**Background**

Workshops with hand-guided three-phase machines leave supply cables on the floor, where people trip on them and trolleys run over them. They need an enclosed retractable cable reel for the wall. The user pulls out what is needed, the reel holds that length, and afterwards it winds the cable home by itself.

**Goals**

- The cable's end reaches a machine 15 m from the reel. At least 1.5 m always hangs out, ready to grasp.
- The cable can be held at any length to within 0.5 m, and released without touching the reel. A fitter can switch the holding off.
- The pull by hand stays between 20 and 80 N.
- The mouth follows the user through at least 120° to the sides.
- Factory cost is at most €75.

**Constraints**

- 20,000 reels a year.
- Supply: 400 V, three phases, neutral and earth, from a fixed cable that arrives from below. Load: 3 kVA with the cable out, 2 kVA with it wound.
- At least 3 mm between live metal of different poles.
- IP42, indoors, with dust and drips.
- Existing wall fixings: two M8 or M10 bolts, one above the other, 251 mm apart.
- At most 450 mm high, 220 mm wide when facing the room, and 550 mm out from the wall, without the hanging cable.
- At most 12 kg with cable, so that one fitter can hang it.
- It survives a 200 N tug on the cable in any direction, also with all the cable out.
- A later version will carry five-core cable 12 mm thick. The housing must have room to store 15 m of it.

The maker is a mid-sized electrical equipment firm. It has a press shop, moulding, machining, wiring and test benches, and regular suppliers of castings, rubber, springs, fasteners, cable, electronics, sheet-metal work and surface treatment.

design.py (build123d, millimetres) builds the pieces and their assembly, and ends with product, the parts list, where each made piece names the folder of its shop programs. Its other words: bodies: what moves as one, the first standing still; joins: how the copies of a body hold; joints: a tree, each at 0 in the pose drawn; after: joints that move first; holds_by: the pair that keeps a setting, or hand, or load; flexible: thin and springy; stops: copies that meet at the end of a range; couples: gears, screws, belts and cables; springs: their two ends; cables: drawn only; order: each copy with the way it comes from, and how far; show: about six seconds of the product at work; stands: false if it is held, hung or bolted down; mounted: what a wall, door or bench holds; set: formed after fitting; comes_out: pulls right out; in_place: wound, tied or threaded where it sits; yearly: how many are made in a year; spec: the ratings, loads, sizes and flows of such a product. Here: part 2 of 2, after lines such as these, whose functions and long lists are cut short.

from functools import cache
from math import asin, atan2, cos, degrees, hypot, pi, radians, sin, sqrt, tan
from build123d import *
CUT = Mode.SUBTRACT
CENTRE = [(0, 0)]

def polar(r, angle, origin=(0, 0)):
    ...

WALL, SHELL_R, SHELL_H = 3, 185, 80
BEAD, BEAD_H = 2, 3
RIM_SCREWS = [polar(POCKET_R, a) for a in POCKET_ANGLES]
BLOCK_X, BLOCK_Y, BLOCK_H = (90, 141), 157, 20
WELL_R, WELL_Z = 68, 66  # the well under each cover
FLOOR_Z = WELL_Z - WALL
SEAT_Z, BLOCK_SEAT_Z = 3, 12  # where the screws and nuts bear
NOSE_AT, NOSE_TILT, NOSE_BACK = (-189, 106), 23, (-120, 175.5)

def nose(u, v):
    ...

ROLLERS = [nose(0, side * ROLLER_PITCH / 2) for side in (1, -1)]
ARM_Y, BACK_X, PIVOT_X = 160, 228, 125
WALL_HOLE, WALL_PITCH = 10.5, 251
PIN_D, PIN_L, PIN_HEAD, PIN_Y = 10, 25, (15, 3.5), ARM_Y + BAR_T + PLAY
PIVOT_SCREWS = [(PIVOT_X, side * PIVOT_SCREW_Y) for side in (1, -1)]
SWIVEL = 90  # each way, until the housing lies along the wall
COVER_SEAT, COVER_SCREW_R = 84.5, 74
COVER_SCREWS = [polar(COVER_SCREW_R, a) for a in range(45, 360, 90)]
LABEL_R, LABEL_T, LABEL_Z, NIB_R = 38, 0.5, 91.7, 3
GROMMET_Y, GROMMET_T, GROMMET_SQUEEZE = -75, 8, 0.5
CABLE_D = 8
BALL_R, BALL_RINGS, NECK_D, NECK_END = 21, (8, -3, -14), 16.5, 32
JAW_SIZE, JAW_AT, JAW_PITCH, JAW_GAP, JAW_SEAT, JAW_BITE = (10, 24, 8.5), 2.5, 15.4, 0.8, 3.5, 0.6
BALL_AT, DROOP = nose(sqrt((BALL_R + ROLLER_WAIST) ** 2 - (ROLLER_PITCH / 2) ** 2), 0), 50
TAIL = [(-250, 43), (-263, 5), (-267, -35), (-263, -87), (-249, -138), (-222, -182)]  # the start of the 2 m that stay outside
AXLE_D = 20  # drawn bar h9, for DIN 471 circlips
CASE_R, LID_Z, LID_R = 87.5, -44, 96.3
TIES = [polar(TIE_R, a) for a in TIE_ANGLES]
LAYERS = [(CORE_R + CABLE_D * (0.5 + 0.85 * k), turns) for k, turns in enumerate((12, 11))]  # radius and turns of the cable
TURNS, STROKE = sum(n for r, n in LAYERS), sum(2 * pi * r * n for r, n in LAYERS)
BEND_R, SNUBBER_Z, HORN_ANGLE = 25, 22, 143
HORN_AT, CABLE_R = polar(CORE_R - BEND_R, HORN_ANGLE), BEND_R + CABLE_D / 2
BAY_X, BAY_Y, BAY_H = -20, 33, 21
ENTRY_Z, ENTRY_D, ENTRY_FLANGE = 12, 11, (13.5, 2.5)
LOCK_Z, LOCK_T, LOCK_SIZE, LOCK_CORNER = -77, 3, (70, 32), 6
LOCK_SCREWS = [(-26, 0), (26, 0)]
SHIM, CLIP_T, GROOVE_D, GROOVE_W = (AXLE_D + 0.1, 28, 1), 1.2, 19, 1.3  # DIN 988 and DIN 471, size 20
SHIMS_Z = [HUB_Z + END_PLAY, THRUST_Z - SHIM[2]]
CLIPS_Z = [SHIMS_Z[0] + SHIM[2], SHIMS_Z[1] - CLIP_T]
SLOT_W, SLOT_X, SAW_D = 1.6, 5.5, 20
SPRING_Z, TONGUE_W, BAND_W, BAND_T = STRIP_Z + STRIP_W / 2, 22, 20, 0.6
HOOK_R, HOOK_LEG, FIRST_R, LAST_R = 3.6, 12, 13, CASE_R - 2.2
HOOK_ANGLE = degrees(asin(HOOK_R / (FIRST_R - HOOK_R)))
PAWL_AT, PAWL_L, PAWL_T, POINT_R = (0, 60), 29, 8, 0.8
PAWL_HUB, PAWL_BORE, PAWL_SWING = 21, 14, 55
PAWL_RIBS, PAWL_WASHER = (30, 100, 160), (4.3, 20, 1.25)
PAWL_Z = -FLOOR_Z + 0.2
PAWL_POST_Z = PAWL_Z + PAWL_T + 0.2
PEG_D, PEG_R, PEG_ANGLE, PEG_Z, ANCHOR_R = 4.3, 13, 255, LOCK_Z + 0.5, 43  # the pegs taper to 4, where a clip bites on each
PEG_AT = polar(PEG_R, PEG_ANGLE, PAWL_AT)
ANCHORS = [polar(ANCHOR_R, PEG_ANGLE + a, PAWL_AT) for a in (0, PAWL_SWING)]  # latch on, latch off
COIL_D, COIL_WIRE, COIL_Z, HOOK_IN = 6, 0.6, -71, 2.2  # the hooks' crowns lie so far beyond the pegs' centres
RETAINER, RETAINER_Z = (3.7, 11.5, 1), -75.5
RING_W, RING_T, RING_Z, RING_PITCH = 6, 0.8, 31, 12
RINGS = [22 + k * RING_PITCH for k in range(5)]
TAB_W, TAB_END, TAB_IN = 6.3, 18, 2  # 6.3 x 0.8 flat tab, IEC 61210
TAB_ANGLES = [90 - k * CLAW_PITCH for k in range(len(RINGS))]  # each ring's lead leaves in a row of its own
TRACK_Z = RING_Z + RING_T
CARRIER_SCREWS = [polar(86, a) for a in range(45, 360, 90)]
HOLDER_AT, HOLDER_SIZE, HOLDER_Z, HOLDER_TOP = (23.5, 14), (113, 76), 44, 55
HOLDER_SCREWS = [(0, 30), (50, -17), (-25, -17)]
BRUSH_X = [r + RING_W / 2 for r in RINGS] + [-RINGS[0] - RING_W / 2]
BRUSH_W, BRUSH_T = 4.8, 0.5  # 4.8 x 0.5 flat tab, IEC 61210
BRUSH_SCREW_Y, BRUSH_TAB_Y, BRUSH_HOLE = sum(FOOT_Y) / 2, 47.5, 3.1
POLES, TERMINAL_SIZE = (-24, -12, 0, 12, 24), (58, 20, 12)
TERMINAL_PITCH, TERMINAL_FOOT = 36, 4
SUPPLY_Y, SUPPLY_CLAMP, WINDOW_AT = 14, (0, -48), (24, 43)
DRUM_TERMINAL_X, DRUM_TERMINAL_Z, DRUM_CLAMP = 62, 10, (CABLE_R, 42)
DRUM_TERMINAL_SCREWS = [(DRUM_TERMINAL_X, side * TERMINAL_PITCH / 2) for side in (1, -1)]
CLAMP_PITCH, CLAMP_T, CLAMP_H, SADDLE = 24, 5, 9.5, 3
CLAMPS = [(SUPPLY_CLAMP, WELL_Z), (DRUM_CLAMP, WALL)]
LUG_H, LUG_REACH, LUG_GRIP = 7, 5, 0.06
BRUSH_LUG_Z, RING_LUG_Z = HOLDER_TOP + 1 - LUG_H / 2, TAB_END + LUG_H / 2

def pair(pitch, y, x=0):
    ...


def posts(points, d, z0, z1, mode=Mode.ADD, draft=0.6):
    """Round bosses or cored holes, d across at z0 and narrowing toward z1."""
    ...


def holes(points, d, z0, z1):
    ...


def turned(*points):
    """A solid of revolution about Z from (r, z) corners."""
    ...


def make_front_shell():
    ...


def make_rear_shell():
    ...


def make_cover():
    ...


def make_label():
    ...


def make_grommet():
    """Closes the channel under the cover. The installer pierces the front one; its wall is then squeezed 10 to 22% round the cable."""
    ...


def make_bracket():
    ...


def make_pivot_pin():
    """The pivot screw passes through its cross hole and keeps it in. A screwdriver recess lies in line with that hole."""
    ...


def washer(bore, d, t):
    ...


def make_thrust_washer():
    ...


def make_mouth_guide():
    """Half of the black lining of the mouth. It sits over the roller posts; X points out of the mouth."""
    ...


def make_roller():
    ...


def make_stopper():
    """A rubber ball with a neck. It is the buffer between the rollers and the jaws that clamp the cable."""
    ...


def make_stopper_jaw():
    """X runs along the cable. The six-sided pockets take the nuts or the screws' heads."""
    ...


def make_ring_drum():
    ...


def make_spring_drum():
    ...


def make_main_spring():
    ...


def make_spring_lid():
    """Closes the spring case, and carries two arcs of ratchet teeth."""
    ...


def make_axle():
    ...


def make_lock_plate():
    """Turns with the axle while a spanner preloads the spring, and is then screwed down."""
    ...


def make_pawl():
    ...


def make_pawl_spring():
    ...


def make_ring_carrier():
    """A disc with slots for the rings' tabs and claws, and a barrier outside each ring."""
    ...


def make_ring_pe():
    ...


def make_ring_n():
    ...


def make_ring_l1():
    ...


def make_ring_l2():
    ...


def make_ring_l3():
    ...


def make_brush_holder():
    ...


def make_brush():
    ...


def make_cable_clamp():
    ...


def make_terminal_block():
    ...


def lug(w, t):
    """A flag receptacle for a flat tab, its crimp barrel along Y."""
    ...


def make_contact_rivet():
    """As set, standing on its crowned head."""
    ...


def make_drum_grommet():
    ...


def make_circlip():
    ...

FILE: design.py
def make_wound_cable():
    with BuildPart() as p:
        with BuildSketch(Plane.XZ):
            for r, turns in LAYERS:
                with Locations((r, 0)):
                    with GridLocations(1, CABLE_D - 0.1, 1, turns):
                        Circle(CABLE_D / 2)
        revolve(axis=Axis.Z)
    return p.part

def screw(d, length, tapping=True):
    """A pan head screw with a cross recess."""
    r, head, high = d / 2, *((0.95 * d, 0.83 * d) if tapping else {3: (2.8, 2.4), 4: (4, 3.1)}[d])
    tip, point = (0.1 * d, 0.8 * d) if tapping else (0.39 * d, 0.12 * d)
    with BuildPart() as p:
        add(turned((0, -length), (tip, -length), (r, point - length), (r, 0), (head, 0), (head, 0.5 * high), (0.85 * head, 0.8 * high), (0.6 * head, high), (0, high)))
        with Locations((0, 0, high)):
            for angle in (0, 90):
                Box(d, d / 5, high, rotation=(0, 0, angle), mode=CUT)
    return p.part


def make_nut(d, flats, hexagon, high):
    with BuildPart() as p:
        with BuildSketch():
            RegularPolygon(flats / 2, 6, major_radius=False)
        extrude(amount=hexagon)
        posts(CENTRE, flats - 0.4, hexagon, high, draft=15)
        holes(CENTRE, d, 0, high)
    return p.part


REEL = Location((0, 0, SHELL_R + BEAD), (90, 0, 0))
BACK = REEL * Rot(0, 180, 0)
STOPPER = REEL * Pos(*BALL_AT) * Rot(Z=180 + DROOP)
JAWS = [STOPPER * Pos(JAW_AT) * Rot(X=a) for a in (0, 180)]
JAW_SEATS = [Pos(0, side * JAW_PITCH / 2, JAW_SEAT) for side in (1, -1)]
HOOKS = [polar(r, PEG_ANGLE, PAWL_AT) for r in (PEG_R - HOOK_IN, ANCHOR_R + HOOK_IN)]
FRONT, REAR, UP, DOWN, WALLWARD = [0, -1, 0], [0, 1, 0], [0, 0, 1], [0, 0, -1], [1, 0, 0]


def at(points, z, flip=False):
    return [REEL * Pos(x, y, z) * Rot(0, 180 * flip, 0) for x, y in points]


def world(xy, z=0):
    return list((REEL * Pos(*xy, z)).position)


def way(angle):
    x, y = polar(1, angle)
    return [x, 0, y]


if __name__ == "__main__":
    cover, label, grommet, pin, thrust, roller = make_cover(), make_label(), make_grommet(), make_pivot_pin(), make_thrust_washer(), make_roller()
    guide, brush_lug, ring_lug = make_mouth_guide(), lug(BRUSH_W, BRUSH_T), lug(TAB_W, RING_T)
    brush, clamp, terminals, nut, axle_washer = make_brush(), make_cable_clamp(), make_terminal_block(), make_nut(4, 7, 3.2, 5), washer(*SHIM)
    jaw, circlip, contact, retainer = make_stopper_jaw(), make_circlip(), make_contact_rivet(), washer(*RETAINER)
    m3x12, m4x12, m4x30, jaw_nut = screw(3, 12, False), screw(4, 12, False), screw(4, 30, False), make_nut(3, 5.5, 2.4, 4)
    st29x9, st29x13, st35x16, st42x16 = screw(2.9, 9.5), screw(2.9, 13), screw(3.5, 16), screw(4.2, 16)
    pivots = [REEL * Pos(PIVOT_X, 0, 0) * Rot(-90 * side, 0, 0) for side in (1, -1)]
    assembly = Compound(children=[
        REEL * make_bracket(),  # Bracket-1
        REEL * make_front_shell(),  # Front shell-1
        REEL * make_rear_shell(),  # Rear shell-1
        *[side * cover for side in (REEL, BACK)],  # Cover
        *[side * Pos(Z=LABEL_Z) * label for side in (REEL, BACK)],  # Label
        *[side * Pos(Y=GROMMET_Y - GROMMET_T / 2) * Rot(90, 180, 0) * grommet for side in (REEL, BACK)],  # Grommet
        *[place * Pos(Z=PIN_Y) * pin for place in pivots],  # Pivot pin
        *[place * Pos(Z=BLOCK_Y) * thrust for place in pivots],  # Thrust washer
        *[REEL * Pos(*NOSE_AT) * Rot(Z=180 + NOSE_TILT) * Rot(X=a) * guide for a in (0, 180)],  # Mouth guide
        *[place * roller for place in at(ROLLERS, 0)],  # Roller
        STOPPER * Rot(Y=90) * make_stopper(),  # Stopper-1
        *[place * jaw for place in JAWS],  # Stopper jaw
        REEL * make_axle(),  # Axle-1
        REEL * Pos(Z=LOCK_Z - LOCK_T) * make_lock_plate(),  # Lock plate-1
        *[REEL * Pos(Z=z) * axle_washer for z in SHIMS_Z],  # Axle washer
        *[REEL * Pos(Z=z) * circlip for z in CLIPS_Z],  # Circlip
        REEL * make_ring_drum(),  # Ring drum-1
        REEL * Pos(-CABLE_R, BAY_Y, ENTRY_Z) * Rot(X=90) * make_drum_grommet(),  # Drum grommet-1
        REEL * make_spring_drum(),  # Spring drum-1
        REEL * make_main_spring(),  # Main spring-1
        REEL * make_spring_lid(),  # Spring lid-1
        REEL * make_wound_cable(),  # Wound cable-1
        REEL * Pos(*PAWL_AT, PAWL_Z) * make_pawl(),  # Pawl-1
        REEL * Pos(*PAWL_AT, PAWL_POST_Z) * washer(*PAWL_WASHER),  # Pawl washer-1
        REEL * Pos(*HOOKS[0], COIL_Z) * Rot(Z=PEG_ANGLE + 90) * Rot(X=90) * make_pawl_spring(),  # Pawl spring-1
        *[place * retainer for place in at([PEG_AT, *ANCHORS], RETAINER_Z)],  # Peg retainer
        REEL * make_ring_carrier(),  # Ring carrier-1
        REEL * Pos(Z=RING_Z) * Rot(Z=TAB_ANGLES[0]) * make_ring_pe(),  # Slip ring PE-1
        REEL * Pos(Z=RING_Z) * Rot(Z=TAB_ANGLES[1]) * make_ring_n(),  # Slip ring N-1
        REEL * Pos(Z=RING_Z) * Rot(Z=TAB_ANGLES[2]) * make_ring_l1(),  # Slip ring L1-1
        REEL * Pos(Z=RING_Z) * Rot(Z=TAB_ANGLES[3]) * make_ring_l2(),  # Slip ring L2-1
        REEL * Pos(Z=RING_Z) * Rot(Z=TAB_ANGLES[4]) * make_ring_l3(),  # Slip ring L3-1
        REEL * make_brush_holder(),  # Brush holder-1
        *[REEL * Pos(X=x) * brush for x in BRUSH_X],  # Brush
        *[REEL * Pos(x, 0, TRACK_Z) * contact for x in BRUSH_X],  # Contact rivet
        *[REEL * Pos(x, BRUSH_TAB_Y, BRUSH_LUG_Z) * brush_lug for x in BRUSH_X],  # Brush lug
        *[REEL * Pos(*polar(r - TAB_IN, a), RING_LUG_Z) * Rot(Z=a - 90) * ring_lug for r, a in zip(RINGS, TAB_ANGLES)],  # Ring lug
        *[REEL * place * terminals for place in (Pos(0, SUPPLY_Y, WELL_Z), Pos(DRUM_TERMINAL_X, 0, DRUM_TERMINAL_Z) * Rot(Z=90))],  # Terminal block

        *[REEL * Pos(x, y, z + CLAMP_H) * clamp for (x, y), z in CLAMPS],  # Cable clamp
        *[place * m4x12 for place in at(RIM_SCREWS + ROLLERS, SEAT_Z)],  # Shell screw
        *[place * m4x30 for place in at(PIVOT_SCREWS, BLOCK_SEAT_Z)],  # Pivot screw
        *[place * nut for place in at(RIM_SCREWS + ROLLERS, -SEAT_Z, True) + at(PIVOT_SCREWS, -BLOCK_SEAT_Z, True)],  # Nut
        *[place * st35x16 for place in at(COVER_SCREWS, COVER_SEAT) + at(COVER_SCREWS, -COVER_SEAT, True)],  # Cover screw
        *[place * st35x16 for place in at(TIES, WALL)],  # Drum screw
        *[place * st35x16 for place in at(TIES, LID_Z - WALL, True)],  # Lid screw
        *[place * st35x16 for place in at(CARRIER_SCREWS, RING_Z)],  # Carrier screw
        *[place * st35x16 for place in at(HOLDER_SCREWS, HOLDER_Z, True)],  # Holder screw
        *[place * st35x16 for (x, y), z in CLAMPS for place in at(pair(CLAMP_PITCH, y, x), z + CLAMP_H + CLAMP_T)],  # Clamp screw
        *[place * st29x13 for place in at(pair(TERMINAL_PITCH, SUPPLY_Y), WELL_Z + TERMINAL_FOOT) + at(DRUM_TERMINAL_SCREWS, DRUM_TERMINAL_Z + TERMINAL_FOOT)],  # Block screw
        *[place * st29x9 for place in at([(x, BRUSH_SCREW_Y) for x in BRUSH_X], HOLDER_Z - BRUSH_T, True)],  # Brush screw
        *[JAWS[1] * seat * m3x12 for seat in JAW_SEATS],  # Jaw screw
        *[JAWS[0] * seat * jaw_nut for seat in JAW_SEATS],  # Jaw nut
        *[place * st42x16 for place in at(LOCK_SCREWS, LOCK_Z - LOCK_T, True)],  # Lock screw
        at([PAWL_AT], PAWL_POST_Z + PAWL_WASHER[2])[0] * st42x16,  # Pawl screw-1
    ])


def made(name, material, finish, **more):
    return {name: {"folder": name.lower().replace(" ", "_"), "material": material, "finish": finish, **more}}


def copies(name, first, last):
    return [f"{name}-{k}" for k in range(first, last + 1)]


GREY, BLACK = "#8b9294 plastic", "#262626 plastic"
RING_NAMES = [f"Slip ring {pole}" for pole in ("PE", "N", "L1", "L2", "L3")]
RING_COPIES = [f"{name}-1" for name in RING_NAMES]
CORES = ["#7fb020 plastic", "blue plastic", "brown plastic", "black plastic", "grey plastic"]
PACK_TOP = LAYERS[-1][0]
FEED = STROKE / TURNS / 360  # mm of cable a degree, the mean of both layers
OUT = way(180 + NOSE_TILT)
BALL_BACK = polar(BALL_R - 6, DROOP, BALL_AT)


def put(names, side, travel=40):
    return {"put": [names] if isinstance(names, str) else names, "from": side, "travel": travel}


def latching(*poses):
    return [{"move": {"drum": drum, "pawl": pawl}, "seconds": 0.2, "steady": True} for drum, pawl in poses]


def wire(body, finish, *points, d=2.5):
    return {"d": d, "finish": finish, "through": [[body, world(p[:2], p[2])] for p in points]}


def wiring():
    """Supply terminals to brushes, ring tabs to drum terminals, and these to the cores of the cable."""
    (clamp_x, clamp_y), clamp_z = DRUM_CLAMP, WALL + (SADDLE + CLAMP_H) / 2
    sheath_end = clamp_x, clamp_y + 10, clamp_z
    top, low, side = WELL_Z + TERMINAL_SIZE[2] / 2, DRUM_TERMINAL_Z + TERMINAL_SIZE[2] / 2, TERMINAL_SIZE[1] / 2
    barrel = BRUSH_TAB_Y + LUG_REACH
    for k, x in enumerate(BRUSH_X):
        pole, window = POLES[k % 5], WINDOW_AT[0] + (6 * k - 10 if k < 5 else -15)
        yield wire("housing", CORES[k % 5], (pole, SUPPLY_Y + side - 3, top), (pole, SUPPLY_Y + side + 5, top), (window, WINDOW_AT[1] - 4, top),
                   (window, WINDOW_AT[1] + 2, FLOOR_Z - 3), (x, barrel + 4, BRUSH_LUG_Z + 3), (x, barrel, BRUSH_LUG_Z))
    inner, outer = DRUM_TERMINAL_X - side, DRUM_TERMINAL_X + side
    for y, r, a, core in zip(POLES[::-1], RINGS, TAB_ANGLES, CORES):
        tip, end_r, end_a = r - TAB_IN + LUG_REACH, hypot(inner - 8, y), degrees(atan2(y, inner - 8))
        lead = [(*polar(tip + 5 + (end_r - tip - 5) * t * t, a + (end_a - a) * t), RING_LUG_Z) for t in (0.75, 0.5, 0.25, 0)]
        yield wire("drum", core, (inner + 3, y, low), (inner - 4, y, low), *lead, (*polar(tip, a), RING_LUG_Z))
        yield wire("drum", core, (outer - 3, y, low), (outer + 6, y, low), (outer + 9, 32, low), (inner, clamp_y + 10, low), (clamp_x + 5, clamp_y + 17, clamp_z), sheath_end)
    snubber = [(*polar(CABLE_R, -a), ENTRY_Z) for a in range(0, 181, 45)]
    horn = [(*polar(CABLE_R, a, HORN_AT), ENTRY_Z) for a in range(20, HORN_ANGLE, 40)]
    yield wire("drum", "black rubber", sheath_end, (clamp_x, clamp_y - 10, clamp_z), *snubber, (-CABLE_R, BAY_Y - 6, ENTRY_Z), (-CABLE_R, BAY_Y + 3, ENTRY_Z), *horn,
               (*polar(LAYERS[0][0], HORN_ANGLE + 10), ENTRY_Z), d=CABLE_D)


product = {
    "name": "Retractable cable reel",
    "yearly": 20000,
    "pieces": {
        **made("Bracket", "structural steel S355", "black paint"),
        **made("Front shell", "ABS V0", GREY),
        **made("Rear shell", "ABS V0", GREY),
        **made("Cover", "ABS V0", BLACK),
        **made("Label", "PVC", "white plastic"),
        **made("Grommet", "rubber EPDM", "black rubber"),
        **made("Pivot pin", "cold-heading steel C10C", "zinc steel"),
        **made("Thrust washer", "acetal (POM)", BLACK),
        **made("Mouth guide", "PA6-GF30", BLACK),
        **made("Roller", "acetal (POM)", BLACK),
        **made("Stopper", "rubber EPDM", "black rubber"),
        **made("Stopper jaw", "PA6-GF30", BLACK),
        **made("Axle", "free-cutting steel 11SMnPb30", "zinc steel"),
        **made("Lock plate", "mild steel S235", "zinc steel"),
        **made("Ring drum", "PA6-GF30 V0", BLACK),
        **made("Spring drum", "PA6-GF30 V0", BLACK),
        **made("Spring lid", "PA6-GF30", BLACK),
        **made("Pawl", "zinc", "zinc"),
        **made("Pawl spring", "spring steel", "steel"),
        **made("Ring carrier", "PA6-GF30 V0", BLACK),
        **{k: v for name in RING_NAMES for k, v in made(name, "brass C260", "brass", set=True).items()},
        **made("Brush holder", "PA6-GF30 V0", BLACK),
        **made("Brush", "phosphor bronze", "bronze", flexible=True),
        **made("Cable clamp", "PA6-GF30 V0", BLACK),
        "Main spring": {"bought": "power spring 40 x 0.8 x 14 m, hooked, in a keeper band, 33 turns, 6.2 N m", "material": "spring steel", "finish": "blackened steel", "grams": 3470, "flexible": True},
        "Wound cable": {"bought": "cable H05VV-F 5G1, 18 m", "material": "PVC", "finish": "black rubber", "grams": 2200},
        "Terminal block": {"bought": "screw terminal block, 5 poles at 12 pitch, 1 to 6 mm2, 500 V 32 A", "material": "PA6", "finish": "white plastic", "grams": 25},
        **{f"{use} lug": {"bought": f"crimp flag receptacle {tab}, IEC 61210", "material": "brass", "finish": "tin", "grams": 1} for use, tab in (("Brush", "4.8 x 0.5"), ("Ring", "6.3 x 0.8"))},
        "Contact rivet": {"bought": "copper contact rivet, head 5 x 2.5, shank 2.5", "material": "copper", "finish": "copper", "grams": 0.5, "set": True},
        "Drum grommet": {"bought": "cable grommet, bore 7, for a hole of 11 in a wall of 3", "material": "rubber EPDM", "finish": "black rubber", "grams": 1},
        "Axle washer": {"bought": "shim ring DIN 988, 20 x 28 x 1", "material": "steel", "finish": "steel", "grams": 2},
        "Circlip": {"bought": "circlip DIN 471, 20 x 1.2", "material": "spring steel", "finish": "blackened steel", "grams": 1.3, "flexible": True},
        "Peg retainer": {"bought": "push-on retaining clip for a peg of 4", "material": "spring steel", "finish": "zinc steel", "grams": 0.2, "flexible": True},
        "Pawl washer": {"bought": "mudguard washer M4, 4.3 x 20 x 1.25", "material": "steel", "finish": "zinc steel", "grams": 3},
        "Nut": {"bought": "ISO10511 M4"},
        "Shell screw": {"bought": "ISO7045 M4x12", "finish": "blackened steel"},
        "Pivot screw": {"bought": "ISO7045 M4x30", "finish": "blackened steel"},
        "Cover screw": {"bought": "TAPPING 3.5x16", "finish": "blackened steel"},
        **{f"{use} screw": {"bought": "TAPPING 3.5x16"} for use in ("Drum", "Lid", "Carrier", "Holder", "Clamp")},
        "Block screw": {"bought": "TAPPING 2.9x13"},
        "Brush screw": {"bought": "TAPPING 2.9x9.5"},
        "Jaw screw": {"bought": "ISO7045 M3x12", "finish": "blackened steel"},
        "Jaw nut": {"bought": "ISO10511 M3"},
        **{f"{use} screw": {"bought": "TAPPING 4.2x16"} for use in ("Lock", "Pawl")},
    },
    "bodies": {
        "bracket": ["Bracket-1"],
        "housing": ["Front shell-1", "Rear shell-1", "Axle-1", "Lock plate-1", "Brush holder-1", "Terminal block-1", "Cable clamp-1", "Pawl washer-1", "Pawl screw-1", "Pawl spring-1",
                    *[f"{name}-{k}" for k in (1, 2) for name in ("Cover", "Label", "Grommet", "Pivot pin", "Thrust washer", "Mouth guide", "Axle washer", "Circlip", "Pivot screw", "Lock screw", "Clamp screw", "Block screw")],
                    *copies("Peg retainer", 2, 3), *copies("Brush", 1, 6), *copies("Contact rivet", 1, 6), *copies("Brush lug", 1, 6), *copies("Brush screw", 1, 6), *copies("Holder screw", 1, 3), *copies("Shell screw", 1, 5), *copies("Nut", 1, 7), *copies("Cover screw", 1, 8)],
        "drum": ["Ring drum-1", "Drum grommet-1", "Spring drum-1", "Main spring-1", "Spring lid-1", "Wound cable-1", "Ring carrier-1", "Terminal block-2", "Cable clamp-2", *RING_COPIES,
                 *copies("Ring lug", 1, 5), *copies("Drum screw", 1, 4), *copies("Lid screw", 1, 4), *copies("Carrier screw", 1, 4), *copies("Clamp screw", 3, 4), *copies("Block screw", 3, 4)],
        "pawl": ["Pawl-1", "Peg retainer-1"],
        "upper roller": ["Roller-1"],
        "lower roller": ["Roller-2"],
        "cable end": ["Stopper-1", *copies("Stopper jaw", 1, 2), *copies("Jaw screw", 1, 2), *copies("Jaw nut", 1, 2)],
    },
    "joins": [
        *[[name, "Ring carrier-1", "stake"] for name in RING_COPIES],
        *[[f"Contact rivet-{k}", f"Brush-{k}", "stake"] for k in range(1, 7)],
        *[[f"Circlip-{k}", "Axle-1", "snap"] for k in (1, 2)],
        *[[f"Peg retainer-{k}", peg, "clamp"] for k, peg in enumerate(("Pawl-1", "Rear shell-1", "Rear shell-1"), 1)],
        ["Drum grommet-1", "Ring drum-1", "snap"],
        *[[f"Stopper jaw-{k}", "Stopper-1", "press"] for k in (1, 2)],
        # The lugs are sprung receptacles that push on and lock in the tabs' holes
        *[[f"Ring lug-{k}", name, "press"] for k, name in enumerate(RING_COPIES, 1)],
        *[[f"Brush lug-{k}", f"Brush-{k}", "press"] for k in range(1, 7)],
        *[[f"Label-{k}", f"Cover-{k}", "glue"] for k in (1, 2)],
    ],
    "joints": [
        {"name": "swivel", "type": "hinge", "on": "bracket", "moves": "housing", "at": world((PIVOT_X, 0)), "axis": UP, "range": [-SWIVEL, SWIVEL]},
        # The drum turns once the pawl is aside: its teeth push it there, or the second peg holds it there
        {"name": "drum", "type": "hinge", "on": "housing", "moves": "drum", "at": world((0, 0)), "axis": FRONT, "range": [0, 360 * TURNS], "after": {"pawl": PAWL_SWING}, "holds_by": ["Pawl-1", "Spring lid-1"]},
        # The pawl swings both ways from the middle, where its spring centres it. With the latch off it stays at one end
        {"name": "pawl", "type": "hinge", "on": "housing", "moves": "pawl", "at": world(PAWL_AT, PAWL_Z), "axis": REAR, "range": [-PAWL_SWING, PAWL_SWING]},
        *[{"name": name, "type": "hinge", "on": "housing", "moves": name, "at": world(xy), "axis": FRONT} for name, xy in zip(("upper roller", "lower roller"), ROLLERS)],
        # The stopper leaves the mouth on the flexible cable, whichever way the hand pulls, and stays on that cable
        {"name": "pull", "type": "slide", "on": "housing", "moves": "cable end", "at": world(NOSE_AT), "axis": OUT, "range": [0, STROKE], "comes_out": True},
    ],
    "stops": [
        {"joint": "pull", "at": 0, "between": ["Stopper-1", "Roller-1"]},
        *[{"joint": "pawl", "at": side * PAWL_SWING, "between": ["Pawl-1", "Rear shell-1"]} for side in (1, -1)],
    ],
    # The hand drives the drum through the cable on the way out; the drum drives the cable only on the way home
    "couples": [{"follows": "pull", "drive": "drum", "ratio": FEED, "cable": True}],
    "springs": [
        {"copy": "Main spring-1", "from": ["housing", world((SLOT_X, 0), SPRING_Z)], "to": ["drum", world(polar(LAST_R + HOOK_R, HOOK_ANGLE + 2), SPRING_Z)]},
        {"copy": "Pawl spring-1", "from": ["pawl", world(HOOKS[0], COIL_Z)], "to": ["housing", world(HOOKS[1], COIL_Z)]},
    ],
    "cables": [
        {"d": CABLE_D, "finish": "black rubber", "through": [["drum", world(polar(PACK_TOP, 115))], ["housing", world(nose(-20, 0))], ["housing", world(NOSE_AT)], ["cable end", world(BALL_BACK)]]},
        {"d": CABLE_D, "finish": "black rubber", "through": [["cable end", world(xy)] for xy in (BALL_BACK, BALL_AT, polar(NECK_END, 180 + DROOP, BALL_AT), *TAIL)]},
        *wiring(),
    ],
    "order": [
        {"group": "collector", "steps": [{"put": ["Ring carrier-1"]}, put(RING_COPIES, FRONT), put(copies("Ring lug", 1, 5), REAR)]},
        {"group": "spring", "steps": [{"put": ["Main spring-1"]}, {"put": ["Axle-1"], "path": [[SLOT_X - AXLE_D / 2 - 0.1, 0, 0], [0, -100, 0]]}]},
        # The cable is threaded, clamped and connected while the drum is open; the rings' leads are connected as the carrier goes on
        {"group": "drum", "steps": [
            {"put": ["Ring drum-1"]}, {"put": ["Drum grommet-1"], "path": [[0, 0, -12], [0, -60, 0]]}, put("Spring drum-1", REAR), put(copies("Drum screw", 1, 4), FRONT, 80),
            put("Terminal block-2", FRONT, 80), put(copies("Block screw", 3, 4), FRONT, 80), {"put": ["Wound cable-1"], "in_place": "wound"},
            put("Cable clamp-2", FRONT, 80), put(copies("Clamp screw", 3, 4), FRONT, 80), put("@collector", FRONT, 60), put(copies("Carrier screw", 1, 4), FRONT, 60),
            put("@spring", REAR, 130), put("Spring lid-1", REAR, 60), put(copies("Lid screw", 1, 4), REAR),
            put("Axle washer-2", REAR), put("Circlip-2", REAR), put("Axle washer-1", FRONT), put("Circlip-1", FRONT)]},
        {"group": "brushes", "steps": [
            *[{"group": f"brush {k}", "steps": [{"put": [f"Brush-{k}"]}, put(f"Contact rivet-{k}", REAR)]} for k in range(1, 7)],
            {"put": ["Brush holder-1"]}, *[put(f"@brush {k}", REAR) for k in range(1, 7)], put(copies("Brush screw", 1, 6), REAR), put(copies("Brush lug", 1, 6), FRONT)]},
        # The jaws go into the ball slack; the cable is threaded through, and they are bolted tight 2 m from its end
        {"group": "jaws", "steps": [{"put": ["Stopper jaw-1"]}, put(copies("Jaw nut", 1, 2), FRONT), put("Stopper jaw-2", REAR), put(copies("Jaw screw", 1, 2), REAR)]},
        {"group": "stopper", "steps": [{"put": ["Stopper-1"]}, put("@jaws", REAR)]},
        {"group": "front", "steps": [
            {"put": ["Front shell-1"]}, put("@brushes", REAR, 80), put(copies("Holder screw", 1, 3), REAR, 80),
            put("Terminal block-1", FRONT), put(copies("Block screw", 1, 2), FRONT), put("Cable clamp-1", FRONT), put(copies("Clamp screw", 1, 2), FRONT)]},
        {"put": ["Rear shell-1"]}, put("Pawl-1", FRONT, 100), put("Pawl washer-1", FRONT, 80), put("Pawl screw-1", FRONT, 80),
        put("@drum", FRONT, 100), put("Mouth guide-2", FRONT), put(copies("Roller", 1, 2), FRONT), put("Mouth guide-1", FRONT), put("@front", FRONT, 80),
        put(copies("Nut", 1, 7), REAR, 90), put(copies("Shell screw", 1, 5), FRONT, 90),
        put("Thrust washer-1", UP), put("Thrust washer-2", DOWN), put("Bracket-1", WALLWARD, 100), put("Pivot pin-1", UP), put("Pivot pin-2", DOWN), put(copies("Pivot screw", 1, 2), FRONT, 80),
        # Axle and lock plate get their four turns of preload before the screws go in
        put("@stopper", OUT), put("Lock plate-1", REAR), put(copies("Lock screw", 1, 2), REAR), put("Pawl spring-1", REAR), put(copies("Peg retainer", 1, 3), REAR),
        put("Grommet-1", FRONT), put("Cover-1", FRONT), put(copies("Cover screw", 1, 4), FRONT), put("Label-1", FRONT),
        put("Grommet-2", REAR), put("Cover-2", REAR), put(copies("Cover screw", 5, 8), REAR), put("Label-2", REAR),
    ],
    "show": [
        *latching((43, 0), (58, 32), (72, 39), (110, 39), (110, 31), (103.6, 25.4)),  # pull out, and ease back into the latch
        {"move": {"swivel": 50}, "seconds": 0.8}, {"move": {"swivel": -45}, "seconds": 1.2}, {"move": {"swivel": 0}, "seconds": 0.7},
        *latching((110, 31), (120, 39), (126, 39), (130, 0), (190, 0)),  # pull free
        *latching((110, 0), (97, -34), (86, -42), (22, -42), (18, 0), (0, 0)),  # rewind
    ],
    # 3000 W unwound, 2000 W wound, on three phases. Like other five-pole reels it has no cut-out of its own: it is wired fast
    # behind a motor-protective breaker set to 4.3 A, at which the wound cable gives off 17 W and warms by about 20 K.
    # The metal that can be touched is insulated from the circuit; earth is passed through to the cable.
    "spec": {"volts": 400, "watts": 3000, "ip": 42, "mates": [["Bracket-1", f"holes {WALL_PITCH}"]],
             "work": [{"drive": "drum", "by": "spring", "out": "pull", "travel": 15000, "newtons": 20, "rated": 2600}],
             "loads": [{"on": "Roller-2", "newtons": 250, "way": DOWN}, {"on": "Axle-1", "newtons": 250, "way": OUT}]},
    "stands": False,
    "mounted": ["Bracket-1"],
}
